**Kick-off: five-axis press loading manipulator**

Small stamping shops still feed single-stroke presses by hand. They want a floor-standing robot arm that takes one blank from a stack, puts it in the die and keeps hands out of the press. We plan 300 a year.

**The job**
- Payload 5 kg. The first blanks are oily steel, 52 to 56 mm wide and up to 20 mm thick, lying in raised nests.
- Place blanks 1,400 mm from the middle of the machine, then draw back 400 mm in a straight line.
- The stack may stand up to 120° to either side of the press.
- Blank height: 1,000 to 1,300 mm above the floor.
- The open die leaves 200 mm of height, for 300 mm behind the blank's centre.
- Set blanks down at any angle in plan. Some must be turned over on the way.
- Ten parts a minute with the stack at 90°, over two shifts. Repeat within ±0.5 mm.

**The site**
- Footprint up to 1,300 × 700 mm and mass up to 350 kg, so that a small stacker can move it. M16 floor anchors are allowed.
- 220 V single phase, 2.3 kW; factory air at 6 bar.
- Oil mist and scale.
- Customers add their own tools: flange ISO 9409-1-31.5-4-M5, with compressed air and vacuum at the tool.
- If power or air fails, neither the blank nor the arm may drop. The press must not stroke while the arm is in the die, and one emergency stop must stop both machines.

**Money and means**
- Build cost up to €7,000.
- We build special machines from sheet metal and machined parts, and have no foundry. Dedicated tooling may cost €15,000 in all, and two fitters assemble each machine.

**Design reasoning**

## What the die and the stack ask for

Three motions place the blank, one turns it over and one sets its angle. The rated load is 5 kg centred between the finger pads, 313 mm from the wrist axis: 5 × 9.81 × 0.313 = 15.4 N m. The wrist must hold that with the arm rolled on its side, and the roll slightly more, 15.7 N m, with the tool turned across the arm, because the load also hangs 70 mm below the roll axis.

## Which five axes

| Choice | Alternative | Why it loses | Chosen |
|---|---|---|---|
| Layout | Jointed arm | Its shoulder holds 5 × 9.81 × 1.4 = 69 N m for the payload alone, plus the arm | Lift, swing, straight reach, roll, wrist: rails and bearings carry the weight of the reach |
| Layout | Gantry | Must span 1.4 m to both die and stack; its legs leave the footprint | As above |
| Reach drive | Ball screw, 10 mm lead | 2 m/s needs 12,000 rpm | Toothed belt |
| Swing gear | Planetary, 3 arcmin play | 1.4 mm at the pads | Strain wave, 80:1 |
| Wrist motor | On the tip | Motor stack 178 + 22 + 91 mm down to the gripper's underside = 291 mm, in a 200 mm gap | 408 mm back, with a belt inside the arm |

## A column that rises and carries the swing

The whole column rises, so the lift motor and screw stay down in the pedestal. A round felt ring wipes oil and scale off the column.

The 750 W lift motor turns a 25 × 10 screw through a 1:1 belt. Its 2.4 N m gives 2π × 2.4 × 0.9 / 0.010 = 1,350 N, at 500 mm/s. I estimate 96 kg on the lift with payload, or 940 N, to be confirmed by weighing. The motor's 3.2 N m brake holds 2,000 N.

The swing motor hangs 57 mm off centre, which leaves the middle free for cables. Its flange corners then reach a radius of 102.4 mm. The 220 × 6 mm tube has a bore radius of 104 mm; a 200 × 6 tube, at 94 mm, would not take the motor.

The spur pair ahead of the reducer has 0.1 mm of play on a 28.5 mm radius. After 80:1 that is 0.07 mm at the pads.

## An arm that fits the open die

The wrist belt sets the arm's section. At 44 N m peak on a 22.9 mm pitch radius it pulls 1.9 kN, so it is 8 mm pitch and 30 mm wide. Round its pulley it measures 48.9 mm, inside a 53 mm bore. The tube is therefore 60 × 44 mm outside.

At the tip, gripper and looped lines take about 145 mm of height. With the tool straight, the motor cover starts 594 mm behind the blank.

The payload bends the tube by about 1.1 mm at the wrist (49 N and 15.4 N m on 921 mm, I = 252,000 mm⁴). This sag is the same each time and is taught in.

## What each axis has to give

| Axis | Motor and gearing | Rated | Need |
|---|---|---|---|
| Lift | 750 W, screw | 1,350 N | 940 N, estimated |
| Swing | 750 W, 80:1 | 140 N m | 115 N m r.m.s. |
| Reach | 400 W, 3:1, 24-tooth pulley | 180 N | 125 N r.m.s. |
| Roll | 200 W, 80:1 | 38 N m | 15.7 N m plus tool |
| Wrist | 200 W, 50:1 | 24 N m | 15.4 N m plus tool |

A 100 W wrist motor of 0.32 N m would give 16 N m before losses, too little for blank and tool.

The loaded swing carries an estimated 240 J at 225°/s, so its inertia is about 31 kg m². With 200 N m it turns 90° in 1.0 s. Two swings in a 6 s cycle make 200 × √(2/6) = 115 N m. The reach moves about 25 kg. With 240 N it covers 400 mm in 0.41 s, just within its 2 m/s, and four such strokes make 240 × √(4 × 0.41 / 6) = 125 N.

## Holding an oily blank

Suction would need a flat, clean face, and these blanks are narrow and oily. Two fingers with hardened, serrated pads take them instead, and a ledge on each pad carries the weight. A second ledge, 22.3 mm above the first, catches a turned blank, which would otherwise hang by friction alone. The faces close from 66 to 50 mm. The valve rests at "shut", check valves trap the air, and the gripper's spring keeps 100 N a jaw. A vacuum pump and a plugged outlet in the tool plate serve later suction tools.

## Making 300 a year without a foundry

The cost aim favours sheet, plate and extrusions over complex machining. Lift and swing share one motor type (the swing's has a shaft seal), roll and wrist another, and only the three turning axes get strain wave gears. Dedicated tooling is three extrusion dies, one small mould, a tool that sizes the arm tube's ends and a steel-rule die for the felt.

| Pieces | Material | Process | What it asks of the shape |
|---|---|---|---|
| Upright, carriage | S235 | Laser, saw, weld, then mill | Stock left on the rail and block seats |
| Column | S235 tube, flange and head | Turn, weld, mill | Spigots that centre the weld |
| Module body, lid, arm tube | 6063-T6 | Extrude, saw, mill or drill | Constant section |
| Saddle, roll housing, end plates | 6061-T6 | Mill | Few set-ups |
| Saddle plate | 6061-T6 | Laser, drill, tap | Flat |
| Spindle, swing cable sleeve | C45 | Turn | Round |
| Gears, stop blocks, pads | 42CrMo4 | Hob; mill | Hard working faces |
| Covers, cabinet | DC01, 1.5 mm | Laser, bend or roll, weld | One skin with flat cheeks |
| Module nose | ABS | Mould | 1.5° draft |
| Arm duct, hose guide | PA12 | Powder printing | No tooling |

Motors, drives, reducers, rails, screw, belts, bearings, gripper, pump and switchgear are bought.

## Cables through three turning joints

A hanging chain follows the lift. The arm's cables then rise through a sleeve of 29 mm bore in the swing reducer and run round a second chain beside the reach module; those for wrist and tool pass the hollow roll reducer. Tool lines go down the wrist spindle inside a guide that stands still.

## Stopping

Button, pendant, fence and press share a two-channel stop loop. The axes ramp down; 0.5 s later two contactors drop and all five brakes close. The press strokes only through relay contacts in series, one of which means "arm clear".

Lift and reach end on polyurethane buffers. The swing ends on crushable honeycomb: 240 J over 21.4 mm is 11.2 kN. That uses all but 0.4 mm of its crush, on an estimated energy, and only if the limit switch has cut the drive: against its 3.5 kN peak it takes 240 / (11.2 − 3.5) = 31 mm. The pads must be sized for that.

## Assembly and service

The fitters build the upright and lift first, then the column with its swing drive, the cabinet, the reach module, the roll unit, the arm and the tool. The pedestal shell and front cover go on last, so they come off first for work on the lift.

## Check against the brief

| Target | Verdict |
|---|---|
| 5 kg | Met with the load centred between the pads. **Missed for the heaviest of the first blanks**: at 56 × 20 mm, 5 kg is 570 mm long, and its centre lies about 240 mm beyond the pads. With the arm on its side that asks 27 N m of the wrist, which is rated at 24. The fingers must take such a blank at its middle, under the gripper, which brings the wrist back to 15.4 N m. Their shape has still to be worked out, clear of the lines that loop under the tool plate. The blank then hangs at least 33 mm lower: the tool takes 145 + 23 = 168 mm of the die gap, and the column has 33 mm of height for this, without which the lift would end at 1,283 mm |
| Blank 52–56 mm wide, 20 mm thick | Met: 51–58 and 22 mm |
| 1,400 mm out, 400 mm back | 1,400 mm met, up to 1,563 mm. **400 mm back missed from there**: with the tool straight only 287 mm remain. The full 400 mm needs the die at 1,513 mm or more. The reach must get 400 − 287 = 113 mm more stroke to the rear; its longer module adds weight to lift and swing, whose honeycomb can crush 0.75 × 29 = 21.8 mm, already needs 21.4 and must be sized again |
| Stack at 120° | Met: ±150° |
| Height 1,000–1,300 mm | Met upright: 999–1,349 mm to the blank's underside, which leaves 49 mm to lift a blank out of a nest at 1,300 mm, or at most 49 − 33 = 16 mm for a heavy blank under the gripper. **Missed for turned blanks**: a 20 mm one gets no lower than about 1,135 mm, and its nest must stand free, because the wrist hangs below it. The arm must lay it on a free-standing rest and grip it again from upright, which takes time out of the 6 s. The rest's height and its hold on the blank have still to be worked out |
| 200 mm die gap | Met: about 145 mm, or 168 mm with a heavy blank under the gripper. The gripper reaches 91 − 78 = 13 mm below the blank's underside, so the nest must be higher than that; its height has to be asked of the buyer |
| Any angle; turning over | **Any angle missed at 1,400 mm**: the wrist turns ±180°, but the arm reaches that far only with the tool within about 55° of straight out. A half turn would put the wrist at 1,400 + 313 = 1,713 mm instead of 1,250, and its motor cover in the die. The stack must be laid either way round, and a second tool plate must hold the gripper crosswise: 4 × 110° then cover the full turn, but the die's room beside the blank must still be checked. Turning over met: −145° to 190°, but within 90° in the last 40 mm of retraction, or 40 + 113 = 153 mm with the longer stroke |
| Ten a minute | To be tested; two swings and four reach strokes take about 3.6 s of the 6 s. A turned blank adds its second grip, for which rolling back at 225°/s alone takes 180 / 225 = 0.8 s. Life over two shifts isn't shown: for 10 × 60 × 16 = 9,600 parts a day, that of reducers, belts and moving cables must be worked out |
| ±0.5 mm | To be tested |
| 1,300 × 700 mm | Met: 1,170 × 631 mm over feet and gauge |
| 350 kg | Met by estimate: 306 kg |
| 220 V, 2.3 kW | Not shown: the motors' ratings add up to 2,300 W, and the pump's 180 W makes that 2,480 W; the mean input with pump and losses is to be worked out over a cycle, then tested |
| 6 bar air; oil and scale | Air met: the gripper is made for 6 bar; sealing to be tested. The rear cover's vents are open, so the arm board behind them needs a coating or a closed box |
| Tool flange, air, vacuum | Met: four M5 on 31.5 mm, two air lines and one vacuum line |
| Nothing drops | Met for power or air failure with the ledges under the blank; turned over, it hangs by friction, to be tested, and if it slips, the pads' second ledge catches a 20 mm blank after 2.3 mm and a thinner one later. **Missed if the lift's belt breaks**: the lift's only brake acts through that belt, so the arm would fall. The ball screw needs its own spring brake, which closes with the others and when the belt breaks, and the upright must make room for it. It needs 3.2 N m like the motor's, to stop a load of 940 × 0.010 / (2π) = 1.5 N m and not just hold it; how far the arm drops has to be tested |
| Press interlock, common stop | Provided; to be tested. "Arm clear" hangs on the controller alone, and one fault there could let the press stroke on the arm: an independent position switch must back it up |
| €7,000; €15,000 tooling; two fitters | Not costed; parts, tooling and the fitters' hours must be priced before release. Shared motors, extrusions and sheet serve these aims |

Other trade-offs:
- **Anchors are needed.** The reach's peak, with the lift up and the arm to the side, gives 540 × 1.43 = 772 N m. The weight resists with 306 × 9.81 × 0.265 = 795 N m, before the arm's overhang is taken off. The base has four 18 mm holes for them.
- **The wrist has no hard stop**, only the controller's limit and its brake. This stays open: an overrun would wind up the tool's lines, so a stop past ±180° must be added.
- **The swing's honeycomb pads** are renewed after each crash.

The model that follows still lacks the fingers for the heaviest blanks, the reach's extra stroke with its resized honeycomb, the crosswise tool plate, the rest for turned blanks, the ball screw's brake, the wrist's stop, the switch for "arm clear" and the arm board's protection. I won't release it without them.

design.py (build123d, millimetres) builds the pieces and their assembly, and ends with product, the parts list, where each made piece names the folder of its shop programs. Its other words: bodies: what moves as one, the first standing still; joins: how the copies of a body hold; joints: a tree, each at 0 in the pose drawn; stops: copies that meet at the end of a range; couples: gears, screws, belts and cables; cables: drawn only; order: each copy with the way it comes from, and how far; show: about six seconds of the product at work; yearly: how many are made in a year; spec: the ratings, loads, sizes and flows of such a product; drives: what moves each axis; tools: tool points with their payload; tolerances: datums, sizes and fits that matter, by piece. Part 1 of 6:

FILE: design.py
"""Five-axis stamping press loading manipulator: lift, swing, reach, roll and wrist, with an air gripper."""

import functools
import math
from typing import NamedTuple

from build123d import *


def pm(a):
    return -a, a


def grid(us, vs):
    return [(u, v) for u in us for v in vs]


def polar(r, degrees, at=(0, 0)):
    return at[0] + r * math.cos(math.radians(degrees)), at[1] + r * math.sin(math.radians(degrees))


def ring(circle, count, start=0, at=(0, 0)):
    return [polar(circle / 2, start + k * 360 / count, at) for k in range(count)]


def row(count, pitch, middle=0):
    return [middle + (k - (count - 1) / 2) * pitch for k in range(count)]


def shifted(points, du=0, dv=0):
    return [(u + du, v + dv) for u, v in points]


# ---------------------------------------------------------------- standards
PITCH = {3: 0.5, 4: 0.7, 5: 0.8, 6: 1.0, 8: 1.25, 10: 1.5, 12: 1.75, 20: 2.5}
CLEARANCE = {3: 3.4, 4: 4.5, 5: 5.5, 6: 6.6, 8: 9, 10: 11, 12: 13.5}
COUNTERBORE = {3: 6, 4: 7.5, 5: 9.5, 6: 11, 8: 14}
CAP_HEAD = {3: (5.5, 2.5), 4: (7, 3), 5: (8.5, 4), 6: (10, 5), 8: (13, 6), 12: (18, 10)}  # head, key
CLINCH = {4: (5.4, 7.9), 5: (6.4, 8.7)}  # shank, body
KEY = {14: (5, 2), 15: (5, 2), 19: (6, 2.5), 25: (5, 2), 26: (5, 2), 40: (6, 2)}  # width, height above the shaft
KEY_LENGTH, SPINDLE_KEY_LENGTH, KEY_DEPTH = 20, 28, 3  # DIN 6885 A 5 x 5
BEARINGS = {"6203": (17, 24.4, 40, 12), "6805": (25, 28.8, 37, 7), "6806": (30, 33.8, 42, 7), "6902": (15, 19.2, 28, 7)}
BEND_R = {1.5: 2, 2: 2.5, 3: 4}  # inside radius for each sheet
SKIN = 1.5  # sheet of all covers
LEAD_IN = 0.5
PLAY, GRIP = 0.04, 0.01  # play comes off every spigot, and grip off the seat of a pressed bearing ring
FLOAT = 0.02  # the middle of G7, for the seat of a bearing ring that slides
HTD = {5: (1.8, 2.1, 0.57), 8: (2.2, 3.4, 0.69)}  # a belt's pitch: its back, its teeth, and its cord above the pulley
BELT_PITCH, PULLEY_FLANGE, PULLEY_RIM = 5, 1.25, 1.5
BELT_BACK, BELT_TOOTH, _ = HTD[BELT_PITCH]


class Motor(NamedTuple):
    frame: float
    pilot: float
    circle: float
    screw: int
    shaft: int
    shaft_length: float
    length: float
    rotor: tuple
    brake: float
    encoder: float


class Reducer(NamedTuple):
    flange: float
    height: float
    circle: float
    screw: int
    count: int
    pilot: float
    pilot_length: float
    output: float
    output_z: float
    output_circle: float
    cup: float
    shaft: int
    bore: float
    shaft_length: float


class Guide(NamedTuple):
    width: float
    height: float
    screw: int
    sink: float
    block_width: float
    block_height: float
    block_length: float
    block_gap: float
    block_pitch: float
    block_thread: float


class Pulley(NamedTuple):
    teeth: int
    belt: float
    bore: int
    hub: float = 0
    pitch: int = BELT_PITCH
    flanges: tuple = (-1, 1)  # below and above


class Chain(NamedTuple):
    width: float
    height: float
    radius: float
    fixed_run: float
    moving_run: float


# Servo motors with their usual flanges, pilots and shafts, each with a spring brake
LIFT_MOTOR = SWING_MOTOR = Motor(80, 70, 90, 6, 19, 35, 88, (42, 45), 40, 32)
REACH_MOTOR = Motor(60, 50, 70, 5, 14, 30, 78, (32, 42), 36, 34)
ROLL_MOTOR = WRIST_MOTOR = Motor(60, 50, 70, 5, 14, 30, 46, (32, 22), 36, 38)
MOTOR_FLANGE, MOTOR_PILOT = 8, 3
# Hollow strain wave reducers of size 32 and 25
SWING_REDUCER = Reducer(142, 50, 132, 5, 12, 110, 12, 110, 56, 100, 81, 40, 33, 46)
ROLL_REDUCER = Reducer(110, 37, 102, 4, 12, 85, 10, 85, 46, 74, 63, 26, 21, 41)
# Profile rails of size 25 and 15
LIFT_GUIDE = Guide(23, 22, 6, 9, 48, 40, 84, 5.5, 35, 8)
REACH_GUIDE = Guide(15, 15, 4, 5.3, 34, 28, 62, 4.3, 26, 5)
RAIL_LENGTH, RAIL_SCREWS = 640, row(11, 60)

# ---------------------------------------------------------------- axes
OVERTRAVEL, SWITCH_PAST = 5, 1  # past each end of a working stroke lie first the limit switch and then the buffer
LIFT_STROKE = (-18, 332)
LIFT_TRAVEL = (LIFT_STROKE[0] - OVERTRAVEL, LIFT_STROKE[1] + OVERTRAVEL)
SWING_POSE, SWING_LIMIT = 10, 150
REACH_LIMIT = 225
REACH_TRAVEL = REACH_LIMIT + OVERTRAVEL
ROLL_RANGE = (-145, 190)  # it turns a blank right over
WRIST_POSE, WRIST_LIMIT = -20, 180
JAW_STROKE = 8
ARM_Z = 1095  # roll axis above the floor
ROOT_Y, WRIST_Y = -104, -1025  # roll reducer's output face and wrist axis, from the swing axis

# ---------------------------------------------------------------- base
BASE_Z, BASE_T, BASE_W, BASE_Y, BASE_R = 128, 20, 600, (-550, 610), 25
FEET, FOOT_D, FOOT_PAD, FOOT_STUD = grid(pm(265), (-485, 570)), 100, 9, 20
ANCHORS, ANCHOR_HOLE = grid(pm(100), [-450]) + grid(pm(140), [-100]), 18  # for the M16 floor anchors of the site, under the covers

# ---------------------------------------------------------------- upright and lift drive
RAIL_X, RAIL_Y = 110, 168
UPRIGHT_FOOT, BELT_NOTCH = (336, 140, 20), (70, 92)
UPRIGHT_SCREWS, UPRIGHT_DOWELS = grid(pm(148), row(3, 50)), [(-148, -25), (148, 25)]
POST_W, POST_DEPTH, POST_LENGTH, POST_SHOULDER = 30, 70, 660, 4
UPRIGHT_Z = BASE_Z + UPRIGHT_FOOT[2]
POST_Z = UPRIGHT_Z + POST_LENGTH / 2
WEB_Y, WEB_T, WEB_W, WEB_STOCK = 194, 15, 2 * RAIL_X - POST_W, 2
WEB_BACK = WEB_Y + WEB_T - WEB_STOCK
RIB_T, RIB_Z = 10, (350, 600)
SCREW_Y, SCREW_D, SCREW_LEAD, SCREW_JOURNAL = 162, 25, 10, 17
SUPPORT_W, SUPPORT_H, SUPPORT_FRONT, SUPPORT_SCREW_X, SUPPORT_SCREW_Z = 116, 34, 28, 36, (9, 25)
FIXED_Z, FIXED_LIP = 203, 8
CAP_D, CAP_T, CAP_CIRCLE, CAP_SPIGOT = 56, 8, 48, 2.2
FLOATING_Z, FLOATING_SEAT = 755, 6
# A pair of buffers, 800 N/mm, stops the loaded lift from full speed in 10 mm, and in 17 with the drive pushing at its peak
# An overrun at full speed squeezes a pair of buffers by 10; with the drive's peak force by 17 below and 13.5 above. Nothing rigid meets within 22 and 18.
BUFFER_D, BUFFER_H, LOW_BUFFER_X, HIGH_BUFFER_X = 32, 50, 65, 42
LIFT_MOTOR_PULLEY, SCREW_PULLEY = Pulley(30, 20, 19, 7), Pulley(30, 20, 15, 10)
END_WASHER = (28, 5.5, 3)  # each of the lift's pulleys stands on a washer that is screwed to its shaft's end
MOTOR_PLATE, RISER, RISER_X, RISER_SCREW_Y = (150, 110, 10), (20, 90, 50), 62, 32
LIFT_MOTOR_Y, LIFT_MOTOR_Z = -88, BASE_Z + RISER[2] + MOTOR_PLATE[2]
SWITCH_SIZE, SWITCH_LENGTH, SWITCH_SCREW_Z, SWITCH_SCREW_PITCH = 18, 34, 28, 11
LIFT_SWITCH_Y, SWITCH_SPACER, SWITCH_GAP = 10, 15, 3  # the switches stand behind and outside the rail blocks' path, where only the flag reaches them
LIFT_CHAIN, LIFT_CHAIN_AT = Chain(52, 32, 50, 230, 120), (-153, 25, 230)
CHAIN_EAR, CHAIN_EAR_T, CHAIN_LINK, CHAIN_BAND, CHAIN_BAR, CHAIN_END_T = 20, 5, 20, 5, 3, 6
BRACKET_T = 3
CHAIN_POST_SCREWS = grid(pm(14), [-24])

# ---------------------------------------------------------------- carriage and column
SHELF_Z, SHELF_T, SHELF_D, SHELF_BACK_W, SHELF_HOLE, KEY_HOLE = 450, 20, 258, 200, 120, 16
CARRIAGE_Y, CARRIAGE_T, CARRIAGE_W, CARRIAGE_STOCK, BLOCK_SEAT_X = RAIL_Y - LIFT_GUIDE.block_height, 20, 270, 2, 84
CARRIAGE_TOP = SHELF_Z - SHELF_T
CARRIAGE_H = CARRIAGE_TOP - (UPRIGHT_Z + BUFFER_H - LIFT_TRAVEL[0])
LIFT_BLOCK_Z, CARRIAGE_NOTCH_H = (250, 388), 40
GUSSET_X, GUSSET_T = 65, 10
NUT_D, NUT_FLANGE, NUT_FLANGE_T, NUT_LENGTH = 40, 62, 12, 85
NUT_BLOCK_H, NUT_BLOCK_SCREW_Z = 50, (10, 40)
NUT_BLOCK_Z = FLOATING_Z - BUFFER_H - LIFT_TRAVEL[1] - NUT_BLOCK_H
NUT_SCREWS = [polar(25.5, a) for a in (-45, 0, 45, 135, 180, 225)]
FLAG_Z, FLAG_H, FLAG_TAB, FLAG_SCREWS = POST_Z - sum(LIFT_STROKE) / 2, 30, 26, pm(8)
HANGER_SCREWS = [(-102, -62), (-84, -62)]
COLUMN_D, COLUMN_WALL, COLUMN_TOP = 220, 6, 927  # precision tube, EN 10305-1
COLUMN_SEAT, COLUMN_FOOT, COLUMN_FOOT_H, WELD_PLAY = 211, 217, 6, 0.2
COLUMN_FLANGE_T, COLUMN_SOCKET, COLUMN_SPIGOT, COLUMN_SPIGOT_H, COLUMN_BORE = 12, 4, 226, 3, COLUMN_D - 2 * COLUMN_WALL
COLUMN_SCREWS = ring(240, 8, 22.5)

# ---------------------------------------------------------------- swing drive
HEAD_Z, HEAD_T, HEAD_BOSS, HEAD_BOSS_H, HEAD_RELIEF, HEAD_SEAT, HEAD_STOCK = 847, 20, 176, 3, 160, 150, 1
ADAPTER_D, ADAPTER_H, ADAPTER_FLOOR, ADAPTER_SCREWS = 200, 38, 10, [polar(94, a) for a in row(7, 50, 180)]
SWING_MOTOR_Z = HEAD_Z - HEAD_T - ADAPTER_H
GEAR_MODULE, GEAR_TEETH, GEAR_FACE, GEAR_HUB_H, GEAR_BACKLASH = 1.5, 38, 14, 8, 0.1
GEAR_CENTRES, GEAR_Z = GEAR_MODULE * GEAR_TEETH, HEAD_Z - SWING_REDUCER.shaft_length
WHEEL_HUB, PINION_HUB = 50, 36
SWING_MOTOR_SCREWS = ring(SWING_MOTOR.circle, 4, 45, (GEAR_CENTRES, 0))
TABLE_Z = HEAD_Z + SWING_REDUCER.output_z
TABLE_D, TABLE_H, TABLE_T, TABLE_STEP, TABLE_STEP_Z, TABLE_HUB, TABLE_PILOT = 216, 46, 20, 196, 14, 120, 3
CABLE_SLOT, CABLE_SLOT_DEPTH, CABLE_SLOT_ANGLE = 56, 17, 160
LANE, LAYER, CABLE_CLAMP_R = 8.5, 4, (46, 58)  # cables lie side by side in two layers
SLEEVE_D, SLEEVE_BORE, SLEEVE_L, SLEEVE_NOSE, SLEEVE_NOSE_ANGLE = 32, 29, 133, 3, 15
SLEEVE_LAND, SLEEVE_SHANK, SLEEVE_RUN_OUT = 20, 31.7, 3
SLEEVE_SEAT, SLEEVE_SEAT_DEPTH, SLEEVE_GRIP = 36, 17, 0.06
SLEEVE_SEAL, GREASE_PORTS = (42, 6), grid([-45], pm(15))
STOP_R, STOP_W, STOP_BASE, STOP_H, STOP_LUG, STOP_PAD_H = 85, 24, 14, 53, 14, 36
STOP_SPAN = 180 - SWING_LIMIT - 0.5  # either end of the turning block's foot comes over the limit switch half a degree past the range
SWING_SWITCH_R, SWING_SWITCH_D, SWING_SWITCH_L, SWING_LEAD_HOLE = 92, 6.5, 30, 4
STOP_SCREWS, STOP_DOWELS = ([polar(STOP_R, 90 + a) for a in pm(angle)] for angle in (23, 13))
STOP_DOWEL_SEAT = 8 - 3 * GRIP
STOP_ANGLE = (180 - SWING_LIMIT - 1) / 2  # the lugs' faces lean so far, and are parallel when they meet
STOP_PAD_T = round(2 * STOP_R * math.sin(math.radians(STOP_ANGLE)) - STOP_LUG * math.cos(math.radians(STOP_ANGLE)))
SEAL_H, SEAL_SQUEEZE = 8, 0.6

# ---------------------------------------------------------------- reach module
MODULE_Z = TABLE_Z + TABLE_H
MODULE_W, MODULE_H, MODULE_Y, MODULE_WALL = 134, 56, (-300, 400), 4
MODULE_GROOVE_Z, MODULE_LIP = 35, (8, 10)
CHANNEL_W, CHANNEL_Z, LEDGE_Z, REACH_RAIL_Z = 56, 6, 11, 10
MODULE_SCREWS, MODULE_DOWELS = grid(pm(19), (-90, -70, 70, 90)), grid([0], pm(76))
MODULE_PORTS = grid(pm(62.5), [51]) + grid(pm(60), [5.5])
END_T, END_H, END_TOP_W, NOSE_T, NOSE_H, NOSE_WALL = 10, 64, 112, 10, 68, 2.5
LID_W, LID_T, LID_SCREW_X = 86, 4, 24
STRIP = (7, 7)
NOSE_SCREWS = grid(pm(51), [30])
REACH_RAIL_X, SADDLE_Y, REACH_BLOCK_PITCH = 39, 50, 94
SADDLE_Z = REACH_RAIL_Z + REACH_GUIDE.block_height
SADDLE_W, SADDLE_L, CHEEK_X, CHEEK_H, SADDLE_GRIP = 116, 156, 45, 34, 7.5
SHOULDER_X, SHOULDER_H, IDLER_NOTCHES = 31, 24, ((46, 13), (36, 23))
REACH_AXIS_Y, REACH_AXIS_Z, REACH_PULLEY = 448, 34, Pulley(24, 25, 14, 9)
IDLER_Y, IDLER_END, IDLER_PULLEY = -274, 12, REACH_PULLEY._replace(bore=BEARINGS["6902"][2], hub=0)
FORK_GAP, FORK_Y, FORK_BASE, FORK_H, FORK_STEP_Y, FORK_NARROW = 31, (-22, 12), 6, 46, -2, 43
TENSION_SCREWS = grid(pm(21.5), row(2, 25, REACH_AXIS_Z))
CLAMP, CLAMP_CHANNEL, CLAMP_SCREWS, BELT_GROOVES = (48, 60, 7), BELT_BACK - 0.2, grid(pm(18), pm(18)), row(10, BELT_PITCH)
DRIVE_HOUSING, DRIVE_WINDOW, DRIVE_SCREWS = (56, 71, 64), (31, 46), grid(pm(21.5), pm(14))
BEVEL_Z, BEVEL_REACH = 78, 62  # right-angle gearbox: input axis and motor face
STOPPERS, STOPPER_D = grid(pm(42), [50]), 22  # a pair takes the 50 J of a run at full speed in 14 mm
STOPPER_L = MODULE_Y[1] - SADDLE_Y - SADDLE_L / 2 - REACH_TRAVEL
BLOCK_STEEL, FLAT_SWITCH_SPOT = 0.7, 10  # a rail block's share between its end caps; a flat switch senses so far from its middle
REACH_SWITCHES = grid([-21.5], row(2, REACH_BLOCK_PITCH + BLOCK_STEEL * REACH_GUIDE.block_length + 2 * (REACH_LIMIT + SWITCH_PAST - FLAT_SWITCH_SPOT), SADDLE_Y))
LIMIT_LEAD_HOLE = (-21, -8)
ARM_CHAIN_X, ARM_CHAIN_Y, TRAY_T = -101, -221, 2
TRAY_SCREWS = grid([-55], (-225, -140))

# ---------------------------------------------------------------- saddle plate and roll unit
DECK_Z, DECK_T, DECK_W, DECK_Y = MODULE_Z + SADDLE_Z + CHEEK_H, 12, 113, (-112, 190)
DECK_TOP = DECK_Z + DECK_T
DECK_SCREWS = grid(pm(50), (62, 122))
ARM_CHAIN = Chain(50, 22, (DECK_TOP + BRACKET_T - MODULE_Z) / 2, 121, 141)
CHAIN_PLATE_SCREWS = grid([-47], (-99, -81))
ROLL_SEAT_Y = ROOT_Y + ROLL_REDUCER.output_z
HOUSING_T, HOUSING_W, HOUSING_TOP, HOUSING_FLANGE, BELT_POCKET = 45, 89, 120, 14, (54, 22)
HOUSING_FOOT, HOUSING_FOOT_L, HOUSING_FOOT_X, HOUSING_WAIST = 15, 107, 30, 10.5
HOUSING_SCREWS, HOUSING_DOWELS = grid(pm(50), (38, 61, 100)), grid(pm(50), [87])
ROLL_SLEEVE, ROLL_SLEEVE_SEAT = (20, 1, 140), 52  # across, wall, length
ROLL_CENTRES, ROLL_BELT_Y, PULLEY_WINDOW = 85, 33.5, 44
ROLL_PULLEY, ROLL_MOTOR_PULLEY = Pulley(26, 10, 26), Pulley(26, 10, 14)
ROLL_PLATE, ROLL_PLATE_SCREWS = (HOUSING_W, 66, 8), grid(pm(37), pm(14))
GUARD_W, GUARD_Z, GUARD_HOLE, GUARD_SCREWS = 80, (-34, 48), 24, grid(pm(34), [10])
ROLL_BUFFER_Y, ROLL_BUFFER_H, ROLL_PIN_R = -107, 14, (36, 54)
ROLL_PIN_ANGLE = 90 - sum(ROLL_RANGE) / 2
VALVE_Y, VALVE_SIZE, VALVE_SCREWS = 96, (60, 44, 52), grid(pm(36), [0])
ARM_BOARD, ARM_BOARD_Y, ARM_BOARD_SCREWS = (80, 46), 158, grid(pm(35), pm(18))
ARM_PLUGS = {"control": (-18, -16), "home": (0, -16), "grip switch": (12, -16), "vacuum switch": (24, -16), "grip": (-15, 16), "vacuum": (15, 16)}
BOARD_T, BOARD_SPACER = 1.6, 8
REAR_COVER_W, REAR_COVER_TOP = 116, 1254
REAR_COVER = [(-114, DECK_TOP + 4), (-114, 1220, 18), (-75, REAR_COVER_TOP, 18), (155, REAR_COVER_TOP, 14), (198, DECK_Z + 1)]
REAR_STEP_Y, REAR_SCREW_Y, ARM_OPENING = -25, (-12, 180), (96, 28)
NOTCH_Y, NOTCH_W, NOTCH_H = 33, 62, 54
VENTS, VENT_SIZE, VENT_Z = row(11, 9), (3, 56), 1185
TOP_HOOD, TOP_HOOD_AT = (34, 26, 30), (36, -45)
EXHAUST_HOOD, EXHAUST_HOOD_AT = (10, 126, 20), (65, DECK_Z + 22)

# ---------------------------------------------------------------- arm and wrist
ARM_W, ARM_H, ARM_SIDE, ARM_TOP, ARM_CORNER, TIP_OVERHANG = 60, 44, 3.5, 5, 1.5, 27
ROOT_D, ROOT_T, ROOT_PILOT, PLUG_L = 92, 12, 2.5, 56
SOCKET_STOCK, PLUG_PLAY = 0.5, 0.15  # both ends of the extruded bore are sized for their plugs
PLUG_SCREWS = grid(pm(17), (-26, -56))
ARM_WRIST = WRIST_Y - ROOT_Y
WRIST_CENTRES = 408
ARM_DRIVE = ARM_WRIST + WRIST_CENTRES
# Each pulley has one flange, so that it enters the belt's loop inside the arm: the wrist's from below, the drive's from above
WRIST_PULLEY, WRIST_DRIVE_PULLEY = Pulley(18, 30, 25, pitch=8, flanges=(-1,)), Pulley(18, 30, 19, pitch=8, flanges=(1,))
MOUNT, MOUNT_SCREWS = (60, 104, 8), grid(pm(22.5), pm(42))
JACK_BAR, JACK_Y, JACK_FIXING, JACK_SCREWS = (54, 12, 10), -66, grid(pm(10), [0]), grid(pm(22), [4])
MOUNT_TRAVEL = 5  # motor, gearbox and outboard bearing slide together to tension the belt
STEADY_W, STEADY_Y, STEADY_POST_W, STEADY_SCREWS = 36, (-50, -26), 30, grid(pm(8), [-40])
STEADY_LIP_D, STEADY_LIP_T, STEADY_END_PLAY = 24, 1.5, 0.5  # a lip under the floating outer ring keeps the outboard bearing in
GEARHEAD_D, GEARHEAD_L, GEARHEAD_PILOT, GEARHEAD_CIRCLE = 66, 50, 40, 52
WRIST_COVER_W, WRIST_COVER_TOP = 76, 145
WRIST_COVER = [(105, 0.5), (105, WRIST_COVER_TOP, 22), (-97, WRIST_COVER_TOP, 14), (-127, 120, 12), (-127, 0.5)]
LUG_W, LUG_SCREW_Z, LUG_SCREWS = 36, 17, grid(pm(9), [18])
LEAD_HOLES, DUCT_HOLE_Y, GROMMET_Y = grid(pm(12), [66]), -88, 46
DUCT_W, DUCT_H, DUCT_WALL, DUCT_BOSS, DUCT_END = 26, 24, 2, 8.5, 13
DUCT_SCREWS = [(-DUCT_W / 2, -150), (DUCT_W / 2, -320)]
BEARING_BLOCK_Y, BEARING_BLOCK_T, BEARING_BLOCK_SCREWS = (-37, 33), 13, grid(pm(21), pm(21))
LOW_SPIGOT, HIGH_SPIGOT, LOW_BEARING_Z, HIGH_BEARING_Z = 48, 43, -27.5, 20.5
LOW_BEARING, HIGH_BEARING, FLANGE_ROOM = "6806", "6805", 47
WRIST_CAP_D, WRIST_CAP_SCREWS = 60, ring(52, 4, 45)
FLANGE_Z, FLANGE_D, FLANGE_CIRCLE, FLANGE_RECESS, FLANGE_RECESS_DEPTH = -39, 40, 31.5, 20, 4  # ISO 9409-1-31.5-4-M5
SPINDLE_TOP, SPINDLE_BORE, SPINDLE_SPACER_D = 34.5, 16, 28.6
GUIDE_BORE, GUIDE_GAP, GUIDE_FLARE, GUIDE_W, GUIDE_T, GUIDE_SPAN, GUIDE_SCREWS = 13, 0.4, 4, 24, 2.5, 40, grid(pm(26), [0])
TIP_T, TIP_TONGUE, TIP_SCREWS, HOME_SWITCH_Z = 12, 13, grid([8], pm(9.5)), -22
TIP_RELIEF_L, TIP_RELIEF = 8, 1

# ---------------------------------------------------------------- tool
TOOL_PLATE_W, TOOL_PLATE_Y, TOOL_PLATE_T, DOG_Y = 50, (-155, 32), 10, -50
GRIPPER_Y, GRIPPER_SIZE, GRIPPER_SCREWS = -165, (42, 57, 42), grid(pm(13), (24, 46))
GRIPPER_Z = FLANGE_Z - TOOL_PLATE_T - GRIPPER_SIZE[2] / 2
JAW_X, JAW_OUT, JAW_SCREWS = (9, 29), 13, grid([19], pm(5))
FINGER_H, FINGER_T, FINGER_X, FINGER_ARM_L = 22, 12, 44, 94
BAR_T, BAR_L, BAR_Y, BAR_SCREW_Y, BAR_PIN_Y, BAR_SLOT = 9, 82, -62, -10, -24, 38
TOOL_PIN_SEAT = 5 - 2 * GRIP  # 5 P7 for the m6 pins of tool plate and fingers, which only their fit keeps in
PAD_L, PAD_T, PAD_SCREW_Y = 18, 14, -73
PAD_LEDGE, PAD_GROOVE, PAD_TONGUE = 3, 4, (2, 10)
BLANK_Z, BLANK_H, HEEL_L, HEEL_TOP = PAD_LEDGE - FINGER_H / 2, 22, 10, 19  # underside and height of the thickest blank, and the heel over its tail
CATCH_Z = BLANK_Z + BLANK_H + 0.3  # underside of the pads' upper ledges
BLANK_STOP_T, BLANK_STOP_L, BLANK_STOP_SCREWS = 8, 12, pm(6.5)
SERRATION_PITCH, SERRATION_DEPTH = 4.5, 2
SERRATIONS_Y, SERRATIONS_Z = row(4, SERRATION_PITCH), row(3, SERRATION_PITCH, (PAD_LEDGE + PAD_GROOVE) / 2)
FITTING_D, FITTING_L, FITTING_STOP = 11, 21, 8
VACUUM_PORT_Y, VACUUM_WAY_Z, GRIP_SWITCH_AT = -34, -4, (40, -9)

# ---------------------------------------------------------------- pedestal and front cover
PEDESTAL_H, PEDESTAL_X, PEDESTAL_FRONT, PEDESTAL_BACK = 705, 184, -207, 245
CORNER_X, CORNER_Y, CORNER_R = 120, -131, 48
PEDESTAL = [(-PEDESTAL_X, PEDESTAL_BACK), (-PEDESTAL_X, CORNER_Y, CORNER_R), (-CORNER_X, PEDESTAL_FRONT, CORNER_R),
            (CORNER_X, PEDESTAL_FRONT, CORNER_R), (PEDESTAL_X, CORNER_Y, CORNER_R), (PEDESTAL_X, PEDESTAL_BACK)]
RIM_Z, RIM_FRONT_X, RIM_SIDE_Y, LID_TAB = 10, pm(68), row(3, 138, 42), 19
HOSE_HOLE = (172, 590)
WIPER_D, WIPER_BORE, WIPER_T, WIPER_HOLE, WIPER_SCREWS = 262, COLUMN_D - 1, 5, 5, ring(246, 6)
TONGUE_Z, TONGUE_H, TONGUE_L, SHELL_LIFT = (150, 480), 30, 8, 24
LID_SCREWS, LID_SPACER = grid(pm(70), [226]), BASE_Z + PEDESTAL_H - SKIN - UPRIGHT_Z - POST_LENGTH - RIB_T
ANGLE_SCREWS, ANGLE_SCREW_Z, ANGLE_SCREW_Y = pm(40), 22, 20
FRONT_W, FRONT_Y, FRONT_STEP, FRONT_H, FRONT_SLOPE, FRONT_END = 306, -530, 69, 254, 40, -171
FRONT_COVER = [(FRONT_END, FRONT_H), (FRONT_Y + (FRONT_H - FRONT_STEP) / math.tan(math.radians(FRONT_SLOPE)), FRONT_H, 58), (FRONT_Y, FRONT_STEP, 14), (FRONT_Y, 0)]
CLEAT, CLEAT_L, CLEAT_Y, CLEAT_SIDE_SCREWS, CLEAT_SCREWS = 15, 300, -340, row(3, 138), pm(70)
CLEAT_X = FRONT_W / 2 - SKIN - CLEAT / 2
FILTER, FILTER_T, FILTER_CUTOUT, FILTER_SCREWS, GRILLE_UP = 204, 10, 177, grid(pm(95), pm(95)), 132
PUMP_Y, PUMP_SCREWS = -275, grid(pm(45), pm(52))

# ---------------------------------------------------------------- cabinet
CABINET_W, CABINET_D, CABINET_RETURN = 470, 336, 28
CABINET_SCREWS = grid(pm(190), (60, 280))
PANEL_EARTH, FLOOR_EARTH, DOOR_EARTH = (175, 140), (-140, 240), (-170, -270)
VENT_AT, HOOD_Y, HOOD_Z, HOOD_OUT, AIR_AT = (194, 426), (148, 316), (122, 184), 34, (68, 648)
AIR_SCREWS = grid(pm(12), [-29])
HOOD_L = HOOD_Y[1] - HOOD_Y[0]
SOCKET_D = {"Pendant": 22, "Press": 16, "Guard": 12, "Mains": 20}  # no plug fits another's socket
SOCKETS, SOCKET_Z, SOCKET_WINDOW = dict(zip(SOCKET_D, grid([16.5], row(len(SOCKET_D), 38, HOOD_L / 2)))), 12, (150, 38)
AIR_LEAD_AT = (-35, 16)  # behind the pressure switch
CONTROLS, CONTROL_D = grid(row(3, 80, 190), [620]), 22  # isolator, stop button and lamp on the far side
CABLE_PORT, CABLE_PORT_SIZE = (-160, 405), (32, 60)  # it opens beside the path of the lift carriage
DOOR_W, DOOR_H, DOOR_D, GASKET_T, GASKET_FREE, GASKET_W = 458, 693, 22, 2, 3, 10
HINGE_Z, HINGE_OUT, HINGE_SCREWS, HINGE_LEAF, LOCK_X = (130, 575), 6, pm(18), (14, 12), 185
PANEL_W, PANEL_Z, PANEL_T, PANEL_SPACER, PANEL_SCREWS = 400, (45, 665), 3, 13, grid(pm(171), (75, 300, 645))
DRIVE_X, DRIVE_Z, DRIVE_H = row(5, 62, -6), 550, 160
IO_BOARD, IO_BOARD_AT, IO_BOARD_SCREWS = (176, 100), (-28, 350), grid(pm(83), pm(45))
IO_PLUGS = {"arm": (-58, -40), "lift low": (-32, -40), "lift high": (-17, -40), "reach front": (-2, -40), "reach rear": (13, -40), "air": (28, -40), "press": (56, -40),
            "lamp": (-62, 40), "front fan": (-46, 40), "cabinet fan": (-30, 40), "pump": (-14, 40), "press relays": (12, 40), "supply": (62, 40), "controller": (79, 0)}
CONTROLLER_AT, DIN_Z, DIN_L, DIN_SCREWS = (110, 350), 200, 390, pm(188)
DIN_GEAR = {"Breaker": (-160, 36, 82, 68), "Contactor": (-115, 45, 78, 86), "Safety relay": (-18, 45, 99, 112), "Press relay": (17, 16, 80, 76), "Pump relay": (53, 16, 80, 76),
            "Power supply": (88, 40, 124, 113), "Terminal block": (140, 50, 52, 42)}  # x, width, height, depth
CONTACTOR_PITCH, RELAY_PITCH, MAINS_FILTER_AT, RESISTORS_AT = 48, 18, (-80, 90), grid([70], row(3, 29, 89))
LARGE_DRIVE, SMALL_DRIVE = (55, 170), (40, 150)  # width, depth
CONTROLLER_SIZE, FILTER_BOX, RESISTOR_BOX = (90, 60, 130), (96, 45, 58), (96, 43, 20)


# ================================================================ sketches and features
def outline(points):
    """A closed outline through points (u, v), rounded where a point is (u, v, radius)."""
    corners = []
    for before, point, after in zip(points[-1:] + points[:-1], points, points[1:] + points[:1]):
        here = Vector(*point[:2])
        if len(point) < 3 or not point[2]:
            corners.append([here])
            continue
        a, b = (Vector(*before[:2]) - here).normalized(), (Vector(*after[:2]) - here).normalized()
        half = math.acos(a.dot(b)) / 2
        reach = point[2] / math.tan(half)
        corners.append([here + a * reach, here + (a + b).normalized() * (point[2] / math.sin(half) - point[2]), here + b * reach])
    edges = []
    for corner, following in zip(corners, corners[1:] + corners[:1]):
        if len(corner) == 3:
            edges.append(Edge.make_three_point_arc(*corner))
        if (following[0] - corner[-1]).length > 1e-6:
            edges.append(Edge.make_line(corner[-1], following[0]))
    return Face(Wire(edges))


def rounded(w, h, r=0, at=(0, 0)):
    return outline([(at[0] + u * w / 2, at[1] + v * h / 2, r) for u, v in ((-1, -1), (1, -1), (1, 1), (-1, 1))])


def disc(d, at=(0, 0)):
    return Face(Wire.make_circle(d / 2, Plane((*at, 0))))


def slot(a, b, width):
    way = Vector(*b) - Vector(*a)
    return Pos((Vector(*a) + Vector(*b)) / 2) * Rot(0, 0, math.degrees(math.atan2(way.Y, way.X))) * rounded(way.length + width, width, width / 2)


def beside(path, gap, thickness=SKIN):
    """The line that runs gap to the left of a sheet's face. A point's third number is the inside radius of the bend there."""
    ways = [(Vector(*b[:2]) - Vector(*a[:2])).normalized() for a, b in zip(path, path[1:])]
    points = []
    for k, point in enumerate(path):
        a, b = ways[max(k - 1, 0)], ways[min(k, len(ways) - 1)]
        mitre = Vector(-a.Y - b.Y, a.X + b.X) / (1 + a.dot(b))
        inside = point[2] if len(point) > 2 else BEND_R[thickness]
        radius = 0 if k in (0, len(path) - 1) else inside + (thickness - gap if a.cross(b).Z > 0 else gap)
        points.append((point[0] + gap * mitre.X, point[1] + gap * mitre.Y, radius))
    return points


def bent(path, thickness=SKIN):
    """The section of a sheet that lies to the left of path."""
    return outline(beside(path, 0, thickness) + beside(path, thickness, thickness)[::-1])


def pad(sketch, axis, start, end, mode=Mode.ADD):
    """Extrudes a sketch, drawn in the other two coordinates, along an axis."""
    plane = {"X": Plane.YZ.offset(start), "Y": Plane.XZ.offset(-start), "Z": Plane.XY.offset(start)}[axis]
    faces = sketch if isinstance(sketch, list) else [sketch]
    extrude([plane * face for face in faces], end - start, dir=WAYS["+" + axis], mode=mode)


def pocket(sketch, axis, start, end):
    pad(sketch, axis, start, end, Mode.SUBTRACT)


def block(x, y, z, mode=Mode.ADD):
    with Locations((sum(x) / 2, sum(y) / 2, sum(z) / 2)):
        Box(x[1] - x[0], y[1] - y[0], z[1] - z[0], mode=mode)


def turn(profile, mode=Mode.ADD):
    """Revolves a half section of (diameter, z) about Z."""
    revolve(Plane.XZ * outline([(d / 2, z) for d, z in profile]), Axis.Z, mode=mode)


WAYS = {"+X": (1, 0, 0), "-X": (-1, 0, 0), "+Y": (0, 1, 0), "-Y": (0, -1, 0), "+Z": (0, 0, 1), "-Z": (0, 0, -1)}


def on(face, level, points):
    """Spots on the face that looks along face and lies at level."""
    k = "XYZ".index(face[1])
    return [Plane((*point[:k], level, *point[k:]), z_dir=WAYS[face]) for point in points]


class Holes(NamedTuple):
    """kind: tap, clear (for a screw of size d, counterbored by head), sunk (countersunk), drill, flared (drilled, with a wide mouth) or ream."""
    kind: str
    d: float
    depth: float
    spots: list
    through: bool = True
    head: float = 0

    @property
    def drill(self):
        return {"tap": lambda d: round(d - PITCH[d], 1), "ream": lambda d: round(d - 0.2, 1), "drill": float, "flared": float}.get(self.kind, CLEARANCE.get)(self.d)

    @property
    def drill_depth(self):
        return self.depth + (0 if self.through else 2 * PITCH[self.d] if self.kind == "tap" else 0.5 if self.kind == "ream" else 0)

    @property
    def sink(self):
        return 1.5 * self.d if self.kind == "flared" else round(2.24 * self.d + 0.2, 1)

    def section(self):
        d = self.d if self.kind in ("tap", "ream") else self.drill
        mouth = ([(self.sink, 0), (d, (d - self.sink) / 2)] if self.kind in ("sunk", "flared") else
                 [(COUNTERBORE[self.d], 0), (COUNTERBORE[self.d], -self.head), (d, -self.head)] if self.head else [(d, 0)])
        if self.through:
            return [(0, 0), *mouth, (d, -self.depth), (0, -self.depth)]
        pilot = [(self.drill, -self.depth), (self.drill, -self.drill_depth)] if self.drill_depth > self.depth else []
        return [(0, 0), *mouth, (d, -self.depth), *pilot, (0, -self.drill_depth - self.drill / 2 / math.tan(math.radians(70)))]

    def seats(self, proud=0):
        """Where the heads of the screws bear."""
        return [spot.offset(proud - self.head).location for spot in self.spots]

    def backs(self):
        """The far mouths, looking out."""
        return [spot.offset(-self.depth).location * Rot(180, 0, 0) for spot in self.spots]

    def threads(self):
        return [{"male": False, "d": self.d, "pitch": PITCH[self.d], "from": list(spot.origin), "to": list(spot.offset(-self.depth).origin)} for spot in self.spots]


def tapped(d, depth, spots, through=False):
    return Holes("tap", d, depth, spots, through)


def clear(d, depth, spots, head=0):
    return Holes("clear", d, depth, spots, True, head)


def sunk(d, depth, spots):
    return Holes("sunk", d, depth, spots)


def drilled(d, depth, spots, through=True):
    return Holes("drill", d, depth, spots, through)


def reamed(d, depth, spots, through=False):
    return Holes("ream", d, depth, spots, through)


def clinched(d, spots):
    return drilled(CLINCH[d][0], SKIN, spots)


def holes(*groups):
    for group in groups:
        cutter = Solid.revolve(Plane.XZ * outline([(d / 2, z) for d, z in group.section()]), 360, Axis.Z)
        with Locations(*group.spots):
            add(cutter, mode=Mode.SUBTRACT)


def lead_in(part, d, level, axis="Z"):
    """Breaks the round edge of diameter d at that level along the axis."""
    edges = [e for e in part.edges().filter_by(GeomType.CIRCLE) if abs(2 * e.radius - d) < 1e-3 and abs(getattr(e.arc_center, axis) - level) < 1e-3]
    chamfer(edges, LEAD_IN)


def key(d, start, end):
    block((d / 2 - 1, d / 2 + KEY[d][1]), pm(KEY[d][0] / 2), (start, end))


def keyway(d, start, end):
    block((0, d / 2 + KEY[d][1] + 0.3), pm(KEY[d][0] / 2), (start, end), Mode.SUBTRACT)


def keyseat(d, z, length=KEY_LENGTH):
    pocket(rounded(KEY[d][0], length, KEY[d][0] / 2, (0, z)), "X", d / 2 - KEY_DEPTH, d / 2)


def pulley_d(pulley):
    """Over the teeth."""
    return pulley.teeth * pulley.pitch / math.pi - 2 * HTD[pulley.pitch][2]


def pulley_faces(pulley):
    """Below and above the middle of the belt."""
    return [way * ((pulley.belt + 1) / 2 + PULLEY_FLANGE * (way in pulley.flanges)) for way in pm(1)]


def pulley_w(pulley):
    low, high = pulley_faces(pulley)
    return high - low


BELT_TOP = REACH_AXIS_Z + pulley_d(REACH_PULLEY) / 2  # underside of the reach belt's upper run
LIFT_BELT_Z = LIFT_MOTOR_Z - LIFT_MOTOR.shaft_length + pulley_w(LIFT_MOTOR_PULLEY) / 2  # the pulley ends flush with the motor's shaft


# ================================================================ standard parts
def socket(across, top, depth):
    pocket(outline([polar(across / math.sqrt(3), 60 * k) for k in range(6)]), "Z", top - depth, top)


def shank(d, length):
    tip = min(0.12 * d, 0.6)
    return [(0, -length), (d - 2 * tip, -length), (d, tip - length)]


@functools.cache
def cap_screw(d, length):
    head, across = CAP_HEAD[d]
    with BuildPart() as p:
        turn([*shank(d, length), (d, 0), (head, 0), (head, 0.9 * d), (head - 0.2 * d, d), (0, d)])
        socket(across, d, 0.55 * d)
    return p.part


@functools.cache
def button_screw(d, length):
    with BuildPart() as p:
        turn([*shank(d, length), (d, 0), (1.9 * d, 0), (1.9 * d, 0.1 * d), (1.5 * d, 0.36 * d), (0.8 * d, 0.55 * d), (0, 0.55 * d)])
        socket(0.6 * d, 0.55 * d, 0.33 * d)
    return p.part


@functools.cache
def sunk_screw(d, length):
    with BuildPart() as p:
        turn([*shank(d, length), (d, -0.62 * d - 0.1), (2.24 * d, -0.1), (0, -0.1)])
        socket(0.6 * d, -0.1, 0.44 * d)
    return p.part


@functools.cache
def set_screw(d, length):
    with BuildPart() as p:
        turn([*shank(d, length), (d, 0), (0, 0)])
        socket(d / 2, 0, 2.3)
    return p.part


@functools.cache
def tapping_screw(length):
    with BuildPart() as p:
        turn([(0, -length), (0.8, -length), (4.2, 3.4 - length), (4.2, 0), (8, 0), (8, 2), (5.2, 3.5), (0, 3.5)])
        pocket([rounded(4, 1), rounded(1, 4)], "Z", 1.6, 3.5)
    return p.part


@functools.cache
def dowel(d, length):
    with BuildPart() as p:
        turn([(0, 0), (0.8 * d, 0), (d, 0.1 * d), (d, length - 0.1 * d), (0.8 * d, length), (0, length)])
    return p.part


def diamond_pin(d, length, seat):
    """Above its seat it touches only toward +x and -x."""
    with BuildPart() as p:
        add(dowel(d, length))
        pad(disc(d + 3 * GRIP), "Z", 1, seat)
        pocket([outline([(-0.6 * d, 0), (0, way * d / 3), (0.6 * d, 0), (0.6 * d, way * d), (-0.6 * d, way * d)]) for way in pm(1)], "Z", seat, length)
    return p.part


def stud(d, length):
    with BuildPart() as p:
        turn([(0, 0), (d, 0), (d, length - 0.1 * d), (0.8 * d, length), (0, length)])
    return p.part


@functools.cache
def hex_nut(d, across, height):
    with BuildPart() as p:
        with BuildSketch():
            RegularPolygon(across / 2, 6, major_radius=False)
            Circle(d / 2, mode=Mode.SUBTRACT)
        extrude(amount=height)
    return p.part


@functools.cache
def clinch_nut(d):
    neck, body = CLINCH[d]
    with BuildPart() as p:
        turn([(d, -0.9), (neck, -0.9), (neck, 0), (body, 0), (body, 2), (d, 2)])
    return p.part


@functools.cache
def tube(outer, inner, length):
    with BuildPart() as p:
        turn([(inner, 0), (outer, 0), (outer, length), (inner, length)])
    return p.part


def ball_track(d, width):
    return [(d, 0.35 * width), (d - 0.2 * width, 0.45 * width), (d - 0.2 * width, 0.55 * width), (d, 0.65 * width)]


@functools.cache
def inner_ring(name):
    bore, race, _, width = BEARINGS[name]
    with BuildPart() as p:
        turn([(bore, 0), (race, 0), *ball_track(race, width), (race, width), (bore, width)])
    return p.part


@functools.cache
def outer_ring(name):
    """With its shields, and the balls that run in the inner ring's groove."""
    _, race, outside, width = BEARINGS[name]
    with BuildPart() as p:
        turn([(race + 0.1, 0.3), (outside - 5, 0.3), (outside - 5, 0), (outside, 0), (outside, width), (outside - 5, width), (outside - 5, width - 0.3), (race + 0.1, width - 0.3),
              *ball_track(race + 0.1, width)[::-1]])
    return p.part


@functools.cache
def circlip(groove):
    with BuildPart() as p:
        pad(disc(groove + 5), "Z", 0, 1)
        pocket([disc(groove), rounded(2, groove, at=(0, groove / 2))], "Z", 0, 1)
    return p.part


@functools.cache
def locknut(d, outer, nose, nose_h, height):
    with BuildPart() as p:
        turn([(d, 0), (nose, 0), (nose, nose_h), (outer, nose_h), (outer, height), (d, height)])
        pocket([Rot(0, 0, 90 * k) * rounded(4, 4, at=(outer / 2, 0)) for k in range(4)], "Z", nose_h, height)
    return p.part


@functools.cache
def buffer(d, height, stud, stud_length):
    with BuildPart() as p:
        turn([(0, -stud_length), (stud, -stud_length), (stud, 0), (d, 0), (d, height - 2), (d - 4, height), (0, height)])
    return p.part


@functools.cache
def grommet(hole, bore, wall):
    with BuildPart() as p:
        turn([(bore, 2), (hole + 2, 2), (hole + 4, 0), (hole, 0), (hole, -wall), (hole + 2, -wall), (hole, -wall - 1.5), (bore, -wall - 1.5)])
    return p.part


def o_ring(bore, cord):
    with BuildPart() as p:
        Torus((bore + cord) / 2, cord / 2)
    return p.part


# ================================================================ bought units
def motor_screws(m):
    return clear(m.screw, MOTOR_FLANGE, on("+Z", MOTOR_FLANGE, ring(m.circle, 4, 45)))


def motor_section(m, scalloped=True):
    half, corner = m.frame / 2, m.circle / 2 / math.sqrt(2) - CAP_HEAD[m.screw][0] / 2 - 0.5
    quarter = [(half, corner), (corner, corner, 4), (corner, half)] if scalloped else [(half, 0.82 * half), (0.82 * half, half)]
    return outline([(u * c - v * s, u * s + v * c, *r) for c, s in ((1, 0), (0, 1), (-1, 0), (0, -1)) for u, v, *r in quarter])


def encoder_section(m, gap=0, travel=0):
    """Its corners are cut back, so that a key reaches the flange's screws. Its opening in a cover is longer by the motor's travel."""
    half = m.frame / 2 - 2 + gap
    corner = (m.circle / 2 - CAP_HEAD[m.screw][0] / 2 - 0.5 + gap) * math.sqrt(2) - half
    return outline([(u * c - v * s, u * s + v * c + (c + s) * travel / 2, 8) for c, s in ((1, 0), (0, 1), (-1, 0), (0, -1)) for u, v in ((half, corner), (corner, half))])


def motor_plugs(m):
    """Power and encoder sockets, on the motor's +y side."""
    return [(x, m.frame / 2 + 12, m.length - 14) for x in pm(m.frame / 5)]


@functools.cache
def make_motor(m):
    """Flange on z = 0, the shaft points to -z."""
    with BuildPart() as p:
        pad(motor_section(m, scalloped=False), "Z", 0, MOTOR_FLANGE)
        pad(motor_section(m), "Z", MOTOR_FLANGE, m.length)
        pad(disc(m.pilot - PLAY), "Z", -MOTOR_PILOT, 0)
        for x, y, z in motor_plugs(m):
            block((x - m.frame / 10, x + m.frame / 10), (m.frame / 2 - 8, y), (z - 8, z + 8))
        pocket(disc(m.shaft + 0.1), "Z", -MOTOR_PILOT, m.length)
        pocket(disc(m.rotor[0] + 1), "Z", 13.5, 14.5 + m.rotor[1])
        holes(motor_screws(m))
    return p.part


def centre_hole(z):
    """DIN 332 D M5, in a shaft's end that looks to -z."""
    return tapped(5, 12.5, on("-Z", z, [(0, 0)]))


@functools.cache
def make_motor_shaft(m):
    with BuildPart() as p:
        pad(disc(m.shaft), "Z", -m.shaft_length, m.length + m.brake + 8)
        pad(disc(m.rotor[0]), "Z", 14, 14 + m.rotor[1])
        key(m.shaft, 2 - m.shaft_length, -MOTOR_PILOT - 5)
        holes(centre_hole(-m.shaft_length))
    return p.part


@functools.cache
def make_brake(m):
    with BuildPart() as p:
        pad(motor_section(m), "Z", 0, m.brake)
        pocket(disc(m.shaft + 0.1), "Z", 0, m.brake)
    return p.part


@functools.cache
def make_encoder(m):
    with BuildPart() as p:
        pad(encoder_section(m), "Z", 0, m.encoder)
        chamfer(p.edges().group_by(Axis.Z)[-1], 2)
        pocket(disc(m.shaft + 0.1), "Z", 0, 9)
    return p.part


def reducer_screws(r):
    return clear(r.screw, r.height, on("+Z", r.height, ring(r.circle, r.count, 180 / r.count)))


def reducer_output(r):
    return tapped(r.screw, 12, on("+Z", r.output_z, ring(r.output_circle, 8)))


def race(r, gap):
    """The crossed rollers' vee, from below."""
    z = r.height - 8
    return [(r.output + gap, z - 4), (r.output + gap + 4, z), (r.output + gap, z + 4)]


def make_circular_spline(r):
    """Seat on z = 0, the output looks to +z."""
    top = r.height - 16
    with BuildPart() as p:
        turn([(r.shaft + 0.1, -r.pilot_length), (r.pilot - 1, -r.pilot_length), (r.pilot - PLAY, 0.5 - r.pilot_length), (r.pilot - PLAY, 0), (r.flange, 0), (r.flange, top),
              (r.cup + 0.2, top), (r.cup + 0.2, -2), (r.shaft + 0.1, -2)])
        holes(reducer_screws(r))
    return p.part


def make_roller_outer_ring(r):
    with BuildPart() as p:
        turn([(r.flange, r.height), (r.flange, r.height - 16), (r.output + 0.1, r.height - 16), *race(r, 0.1), (r.output + 0.1, r.height)])
        holes(reducer_screws(r))
    return p.part


def make_roller_inner_ring(r):
    with BuildPart() as p:
        turn([(r.cup + 1, r.height - 15), (r.output, r.height - 15), *race(r, 0), (r.output, r.output_z), (r.bore, r.output_z), (r.bore, r.output_z - 5),
              (r.shaft + 0.1, r.output_z - 5), (r.shaft + 0.1, r.height - 3), (r.cup + 1, r.height - 3)])
        holes(reducer_output(r))
    return p.part


def make_flexspline(r):
    top = r.height - 3
    with BuildPart() as p:
        turn([(r.cup - 2, 0), (r.cup, 0), (r.cup, top), (r.shaft + 2, top), (r.shaft + 2, top - 3), (r.shaft + 12, top - 3), (r.shaft + 12, top - 1), (r.cup - 2, top - 1)])
    return p.part


def make_wave_generator(r):
    with BuildPart() as p:
        pad(disc(r.shaft), "Z", -r.shaft_length, r.output_z - 5.1)
        pad(disc(r.cup - 2.1), "Z", 1, 13)
        key(r.shaft, 1 - r.shaft_length, 13 - r.shaft_length)
        pocket(disc(r.bore), "Z", -r.shaft_length, r.output_z)
    return p.part

def rail_section(g, gap=0):
    half, top = g.width / 2 + gap, g.height + gap
    side = [(half, 0), (half, 0.3 * g.height + gap), (half - 2.5, 0.45 * g.height + gap), (half - 2.5, 0.62 * g.height - gap), (half, 0.77 * g.height - gap), (half, top - 1), (half - 1, top)]
    return outline(side + [(-u, v) for u, v in side[::-1]])


def rail_screws(g):
    return clear(g.screw, g.height, on("+Z", g.height, grid([0], RAIL_SCREWS)), head=g.sink)


def block_screws(g):
    return tapped(g.screw, g.block_thread, on("+Z", g.block_height, grid(pm(g.block_pitch / 2), pm(g.block_pitch / 2))))


def make_rail(g):
    with BuildPart() as p:
        pad(rail_section(g), "Y", *pm(RAIL_LENGTH / 2))
        holes(rail_screws(g))
    return p.part


def make_rail_block(g):
    with BuildPart() as p:
        block(pm(g.block_width / 2), pm(BLOCK_STEEL * g.block_length / 2), (g.block_gap, g.block_height))
        block(pm(g.block_width / 2 - 0.5), pm(g.block_length / 2), (g.block_gap, g.block_height - 0.5))
        pocket(rail_section(g, 0.04), "Y", *pm(g.block_length / 2))
        holes(block_screws(g))
    return p.part


def pulley_screw(pulley):
    z = (pulley_w(pulley) + pulley.hub) / 2 if pulley.hub else 0
    out = pulley_d(pulley) / 2 - (4 if pulley.hub else 0)
    return tapped(4, out - pulley.bore / 2 + 1, on("+Y", out, [(0, z)]), through=True)


def shaft_screw(hole, bore, length=4):
    """A set screw's place, with its tip on the shaft."""
    return hole.seats(bore / 2 + length - hole.spots[0].origin.Y)[0]


def toothed_wheel(pulley):
    """The middle of the belt lies on z = 0."""
    r, step, (low, high) = pulley_d(pulley) / 2, 360 / pulley.teeth, pulley_faces(pulley)
    edges = []
    for k in range(pulley.teeth):
        edges.append(Edge.make_three_point_arc(polar(r, (k - 0.31) * step), polar(r - HTD[pulley.pitch][1], k * step), polar(r, (k + 0.31) * step)))
        edges.append(Edge.make_three_point_arc(polar(r, (k + 0.31) * step), polar(r, (k + 0.5) * step), polar(r, (k + 0.69) * step)))
    pad(Face(Wire(edges)), "Z", low, high)
    for way in pulley.flanges:
        z = low if way < 0 else high - PULLEY_FLANGE
        pad(disc(2 * (r + PULLEY_RIM)), "Z", z, z + PULLEY_FLANGE)


def make_pulley(pulley):
    low, high = pulley_faces(pulley)
    with BuildPart() as p:
        toothed_wheel(pulley)
        if pulley.hub:
            pad(disc(pulley_d(pulley) - 8), "Z", high, high + pulley.hub)
        pocket(disc(pulley.bore), "Z", low, high + pulley.hub)
        keyway(pulley.bore, low, high + pulley.hub)
        holes(pulley_screw(pulley))
    return p.part


def make_belt(pulley, other_at):
    """Round a pulley at the origin and an equal one at other_at."""
    with BuildPart() as p:
        pad(slot((0, 0), other_at, pulley_d(pulley) + 2 * HTD[pulley.pitch][0]), "Z", *pm(pulley.belt / 2))
        pocket(slot((0, 0), other_at, pulley_d(pulley)), "Z", *pm(pulley.belt / 2))
    return p.part


def chain_ears(c):
    """Tapped holes in the ears of the fixed end, and in the bracket of the moving end."""
    out, x = c.radius + c.height / 2, pm(c.width / 2 - 4)
    return (tapped(4, CHAIN_EAR_T, on("-Z", -out, grid(x, [c.fixed_run + CHAIN_EAR / 2])), through=True),
            tapped(4, CHAIN_END_T, on("+Z", out + CHAIN_END_T, grid(x, [c.moving_run - CHAIN_EAR / 2])), through=True))


def make_chain_end(c):
    """The moving end's bracket, which straddles the last link."""
    out, run = c.radius + c.height / 2, (c.moving_run - CHAIN_EAR, c.moving_run)
    with BuildPart() as p:
        block(pm(c.width / 2 + 2), run, (out - c.height, out + CHAIN_END_T))
        block(pm(c.width / 2 + 0.2), run, (out - c.height, out + 0.2), Mode.SUBTRACT)
        holes(chain_ears(c)[1])
    return p.part


def make_chain(c):
    """The loop's centre is the origin; the fixed run lies below, and both run to +y. Its links are drawn as one piece"""
    def band(height):
        a, b = c.radius + height / 2, c.radius - height / 2
        return outline([(c.fixed_run, -a), (c.fixed_run, -b), (-b, -b, b), (-b, b, b), (c.moving_run, b), (c.moving_run, a), (-a, a, a), (-a, -a, a)])
    bend = round(math.pi * c.radius / CHAIN_LINK)
    links = [Pos(y, z) for run, z in ((c.fixed_run, -c.radius), (c.moving_run, c.radius)) for y in range(CHAIN_LINK // 2, int(run) - 12, CHAIN_LINK)]
    links += [Rot(0, 0, (k + 0.5) * 180 / bend) * Pos(0, c.radius) for k in range(bend)]
    out = c.radius + c.height / 2
    with BuildPart() as p:
        pad(band(c.height), "X", *pm(c.width / 2))
        pocket(band(c.height - 2 * CHAIN_BAR), "X", *pm(c.width / 2 - CHAIN_BAND))
        pocket([at * rounded(7, c.height + 2) for at in links], "X", *pm(c.width / 2 - CHAIN_BAND))
        for x in pm(c.width / 2):
            pocket([at * rounded(1.5, c.height + 2) for at in links], "X", x - 1, x + 1)
        for x in (-c.width / 2, c.width / 2 - 8):
            block((x, x + 8), (c.fixed_run, c.fixed_run + CHAIN_EAR), (-out, CHAIN_EAR_T - out))
        holes(chain_ears(c)[0])
    return p.part


SWITCH_SCREWS = clear(3, SWITCH_SIZE, on("+X", SWITCH_SIZE / 2, grid(pm(SWITCH_SCREW_PITCH / 2), [SWITCH_SCREW_Z])), head=3)


@functools.cache
def make_proximity_switch():
    """It senses below z = 0."""
    with BuildPart() as p:
        pad(rounded(SWITCH_SIZE, SWITCH_SIZE, 1.5), "Z", 0, SWITCH_LENGTH)
        holes(SWITCH_SCREWS)
    return p.part


FLAT_SWITCH_SCREW = clear(3, 7, on("+Z", 7, [(0, 0)]), head=3.2)


@functools.cache
def make_flat_switch():
    """It senses above the spot at its -y end."""
    with BuildPart() as p:
        pad(rounded(12, 28, 1), "Z", 0, 7)
        pocket(disc(6, (0, -FLAT_SWITCH_SPOT)), "Z", 6.8, 7)
        holes(FLAT_SWITCH_SCREW)
    return p.part


# ================================================================ base
BASE_HOLES = [
    tapped(FOOT_STUD, BASE_T, on("+Z", 0, FEET), through=True),
    tapped(12, BASE_T, on("+Z", 0, shifted(UPRIGHT_SCREWS, 0, RAIL_Y)), through=True),
    reamed(8, BASE_T, on("+Z", 0, shifted(UPRIGHT_DOWELS, 0, RAIL_Y)), through=True),
    tapped(8, BASE_T, on("+Z", 0, shifted(grid(pm(RISER_X), pm(RISER_SCREW_Y)), 0, LIFT_MOTOR_Y) + shifted(CABINET_SCREWS, 0, PEDESTAL_BACK)), through=True),
    tapped(6, 12, on("+Z", 0, shifted(grid(pm(CLEAT_X), CLEAT_SCREWS), 0, CLEAT_Y) + shifted(PUMP_SCREWS, 0, PUMP_Y)
                     + grid(ANGLE_SCREWS, [PEDESTAL_FRONT + SKIN + ANGLE_SCREW_Y])
                     + shifted(CHAIN_POST_SCREWS, LIFT_CHAIN_AT[0], LIFT_CHAIN_AT[1] + LIFT_CHAIN.radius + LIFT_CHAIN.height / 2))),
    drilled(ANCHOR_HOLE, BASE_T, on("+Z", 0, ANCHORS))]


def make_base_plate():
    with BuildPart() as p:
        with BuildSketch(), Locations((0, sum(BASE_Y) / 2)):
            RectangleRounded(BASE_W, BASE_Y[1] - BASE_Y[0], BASE_R)
        extrude(amount=-BASE_T)
        holes(*BASE_HOLES)
    return p.part


FOOT_TOP = BASE_Z - 4


def make_levelling_foot():
    with BuildPart() as p:
        turn([(0, FOOT_PAD), (FOOT_D, FOOT_PAD), (FOOT_D, 14), (92, 20), (70, 27), (34, 33), (FOOT_STUD, 33), (FOOT_STUD, FOOT_TOP), (0, FOOT_TOP)])
        with BuildSketch(Plane.XY.offset(33)):
            RegularPolygon(12, 6, major_radius=False)
        extrude(amount=12)
    return p.part
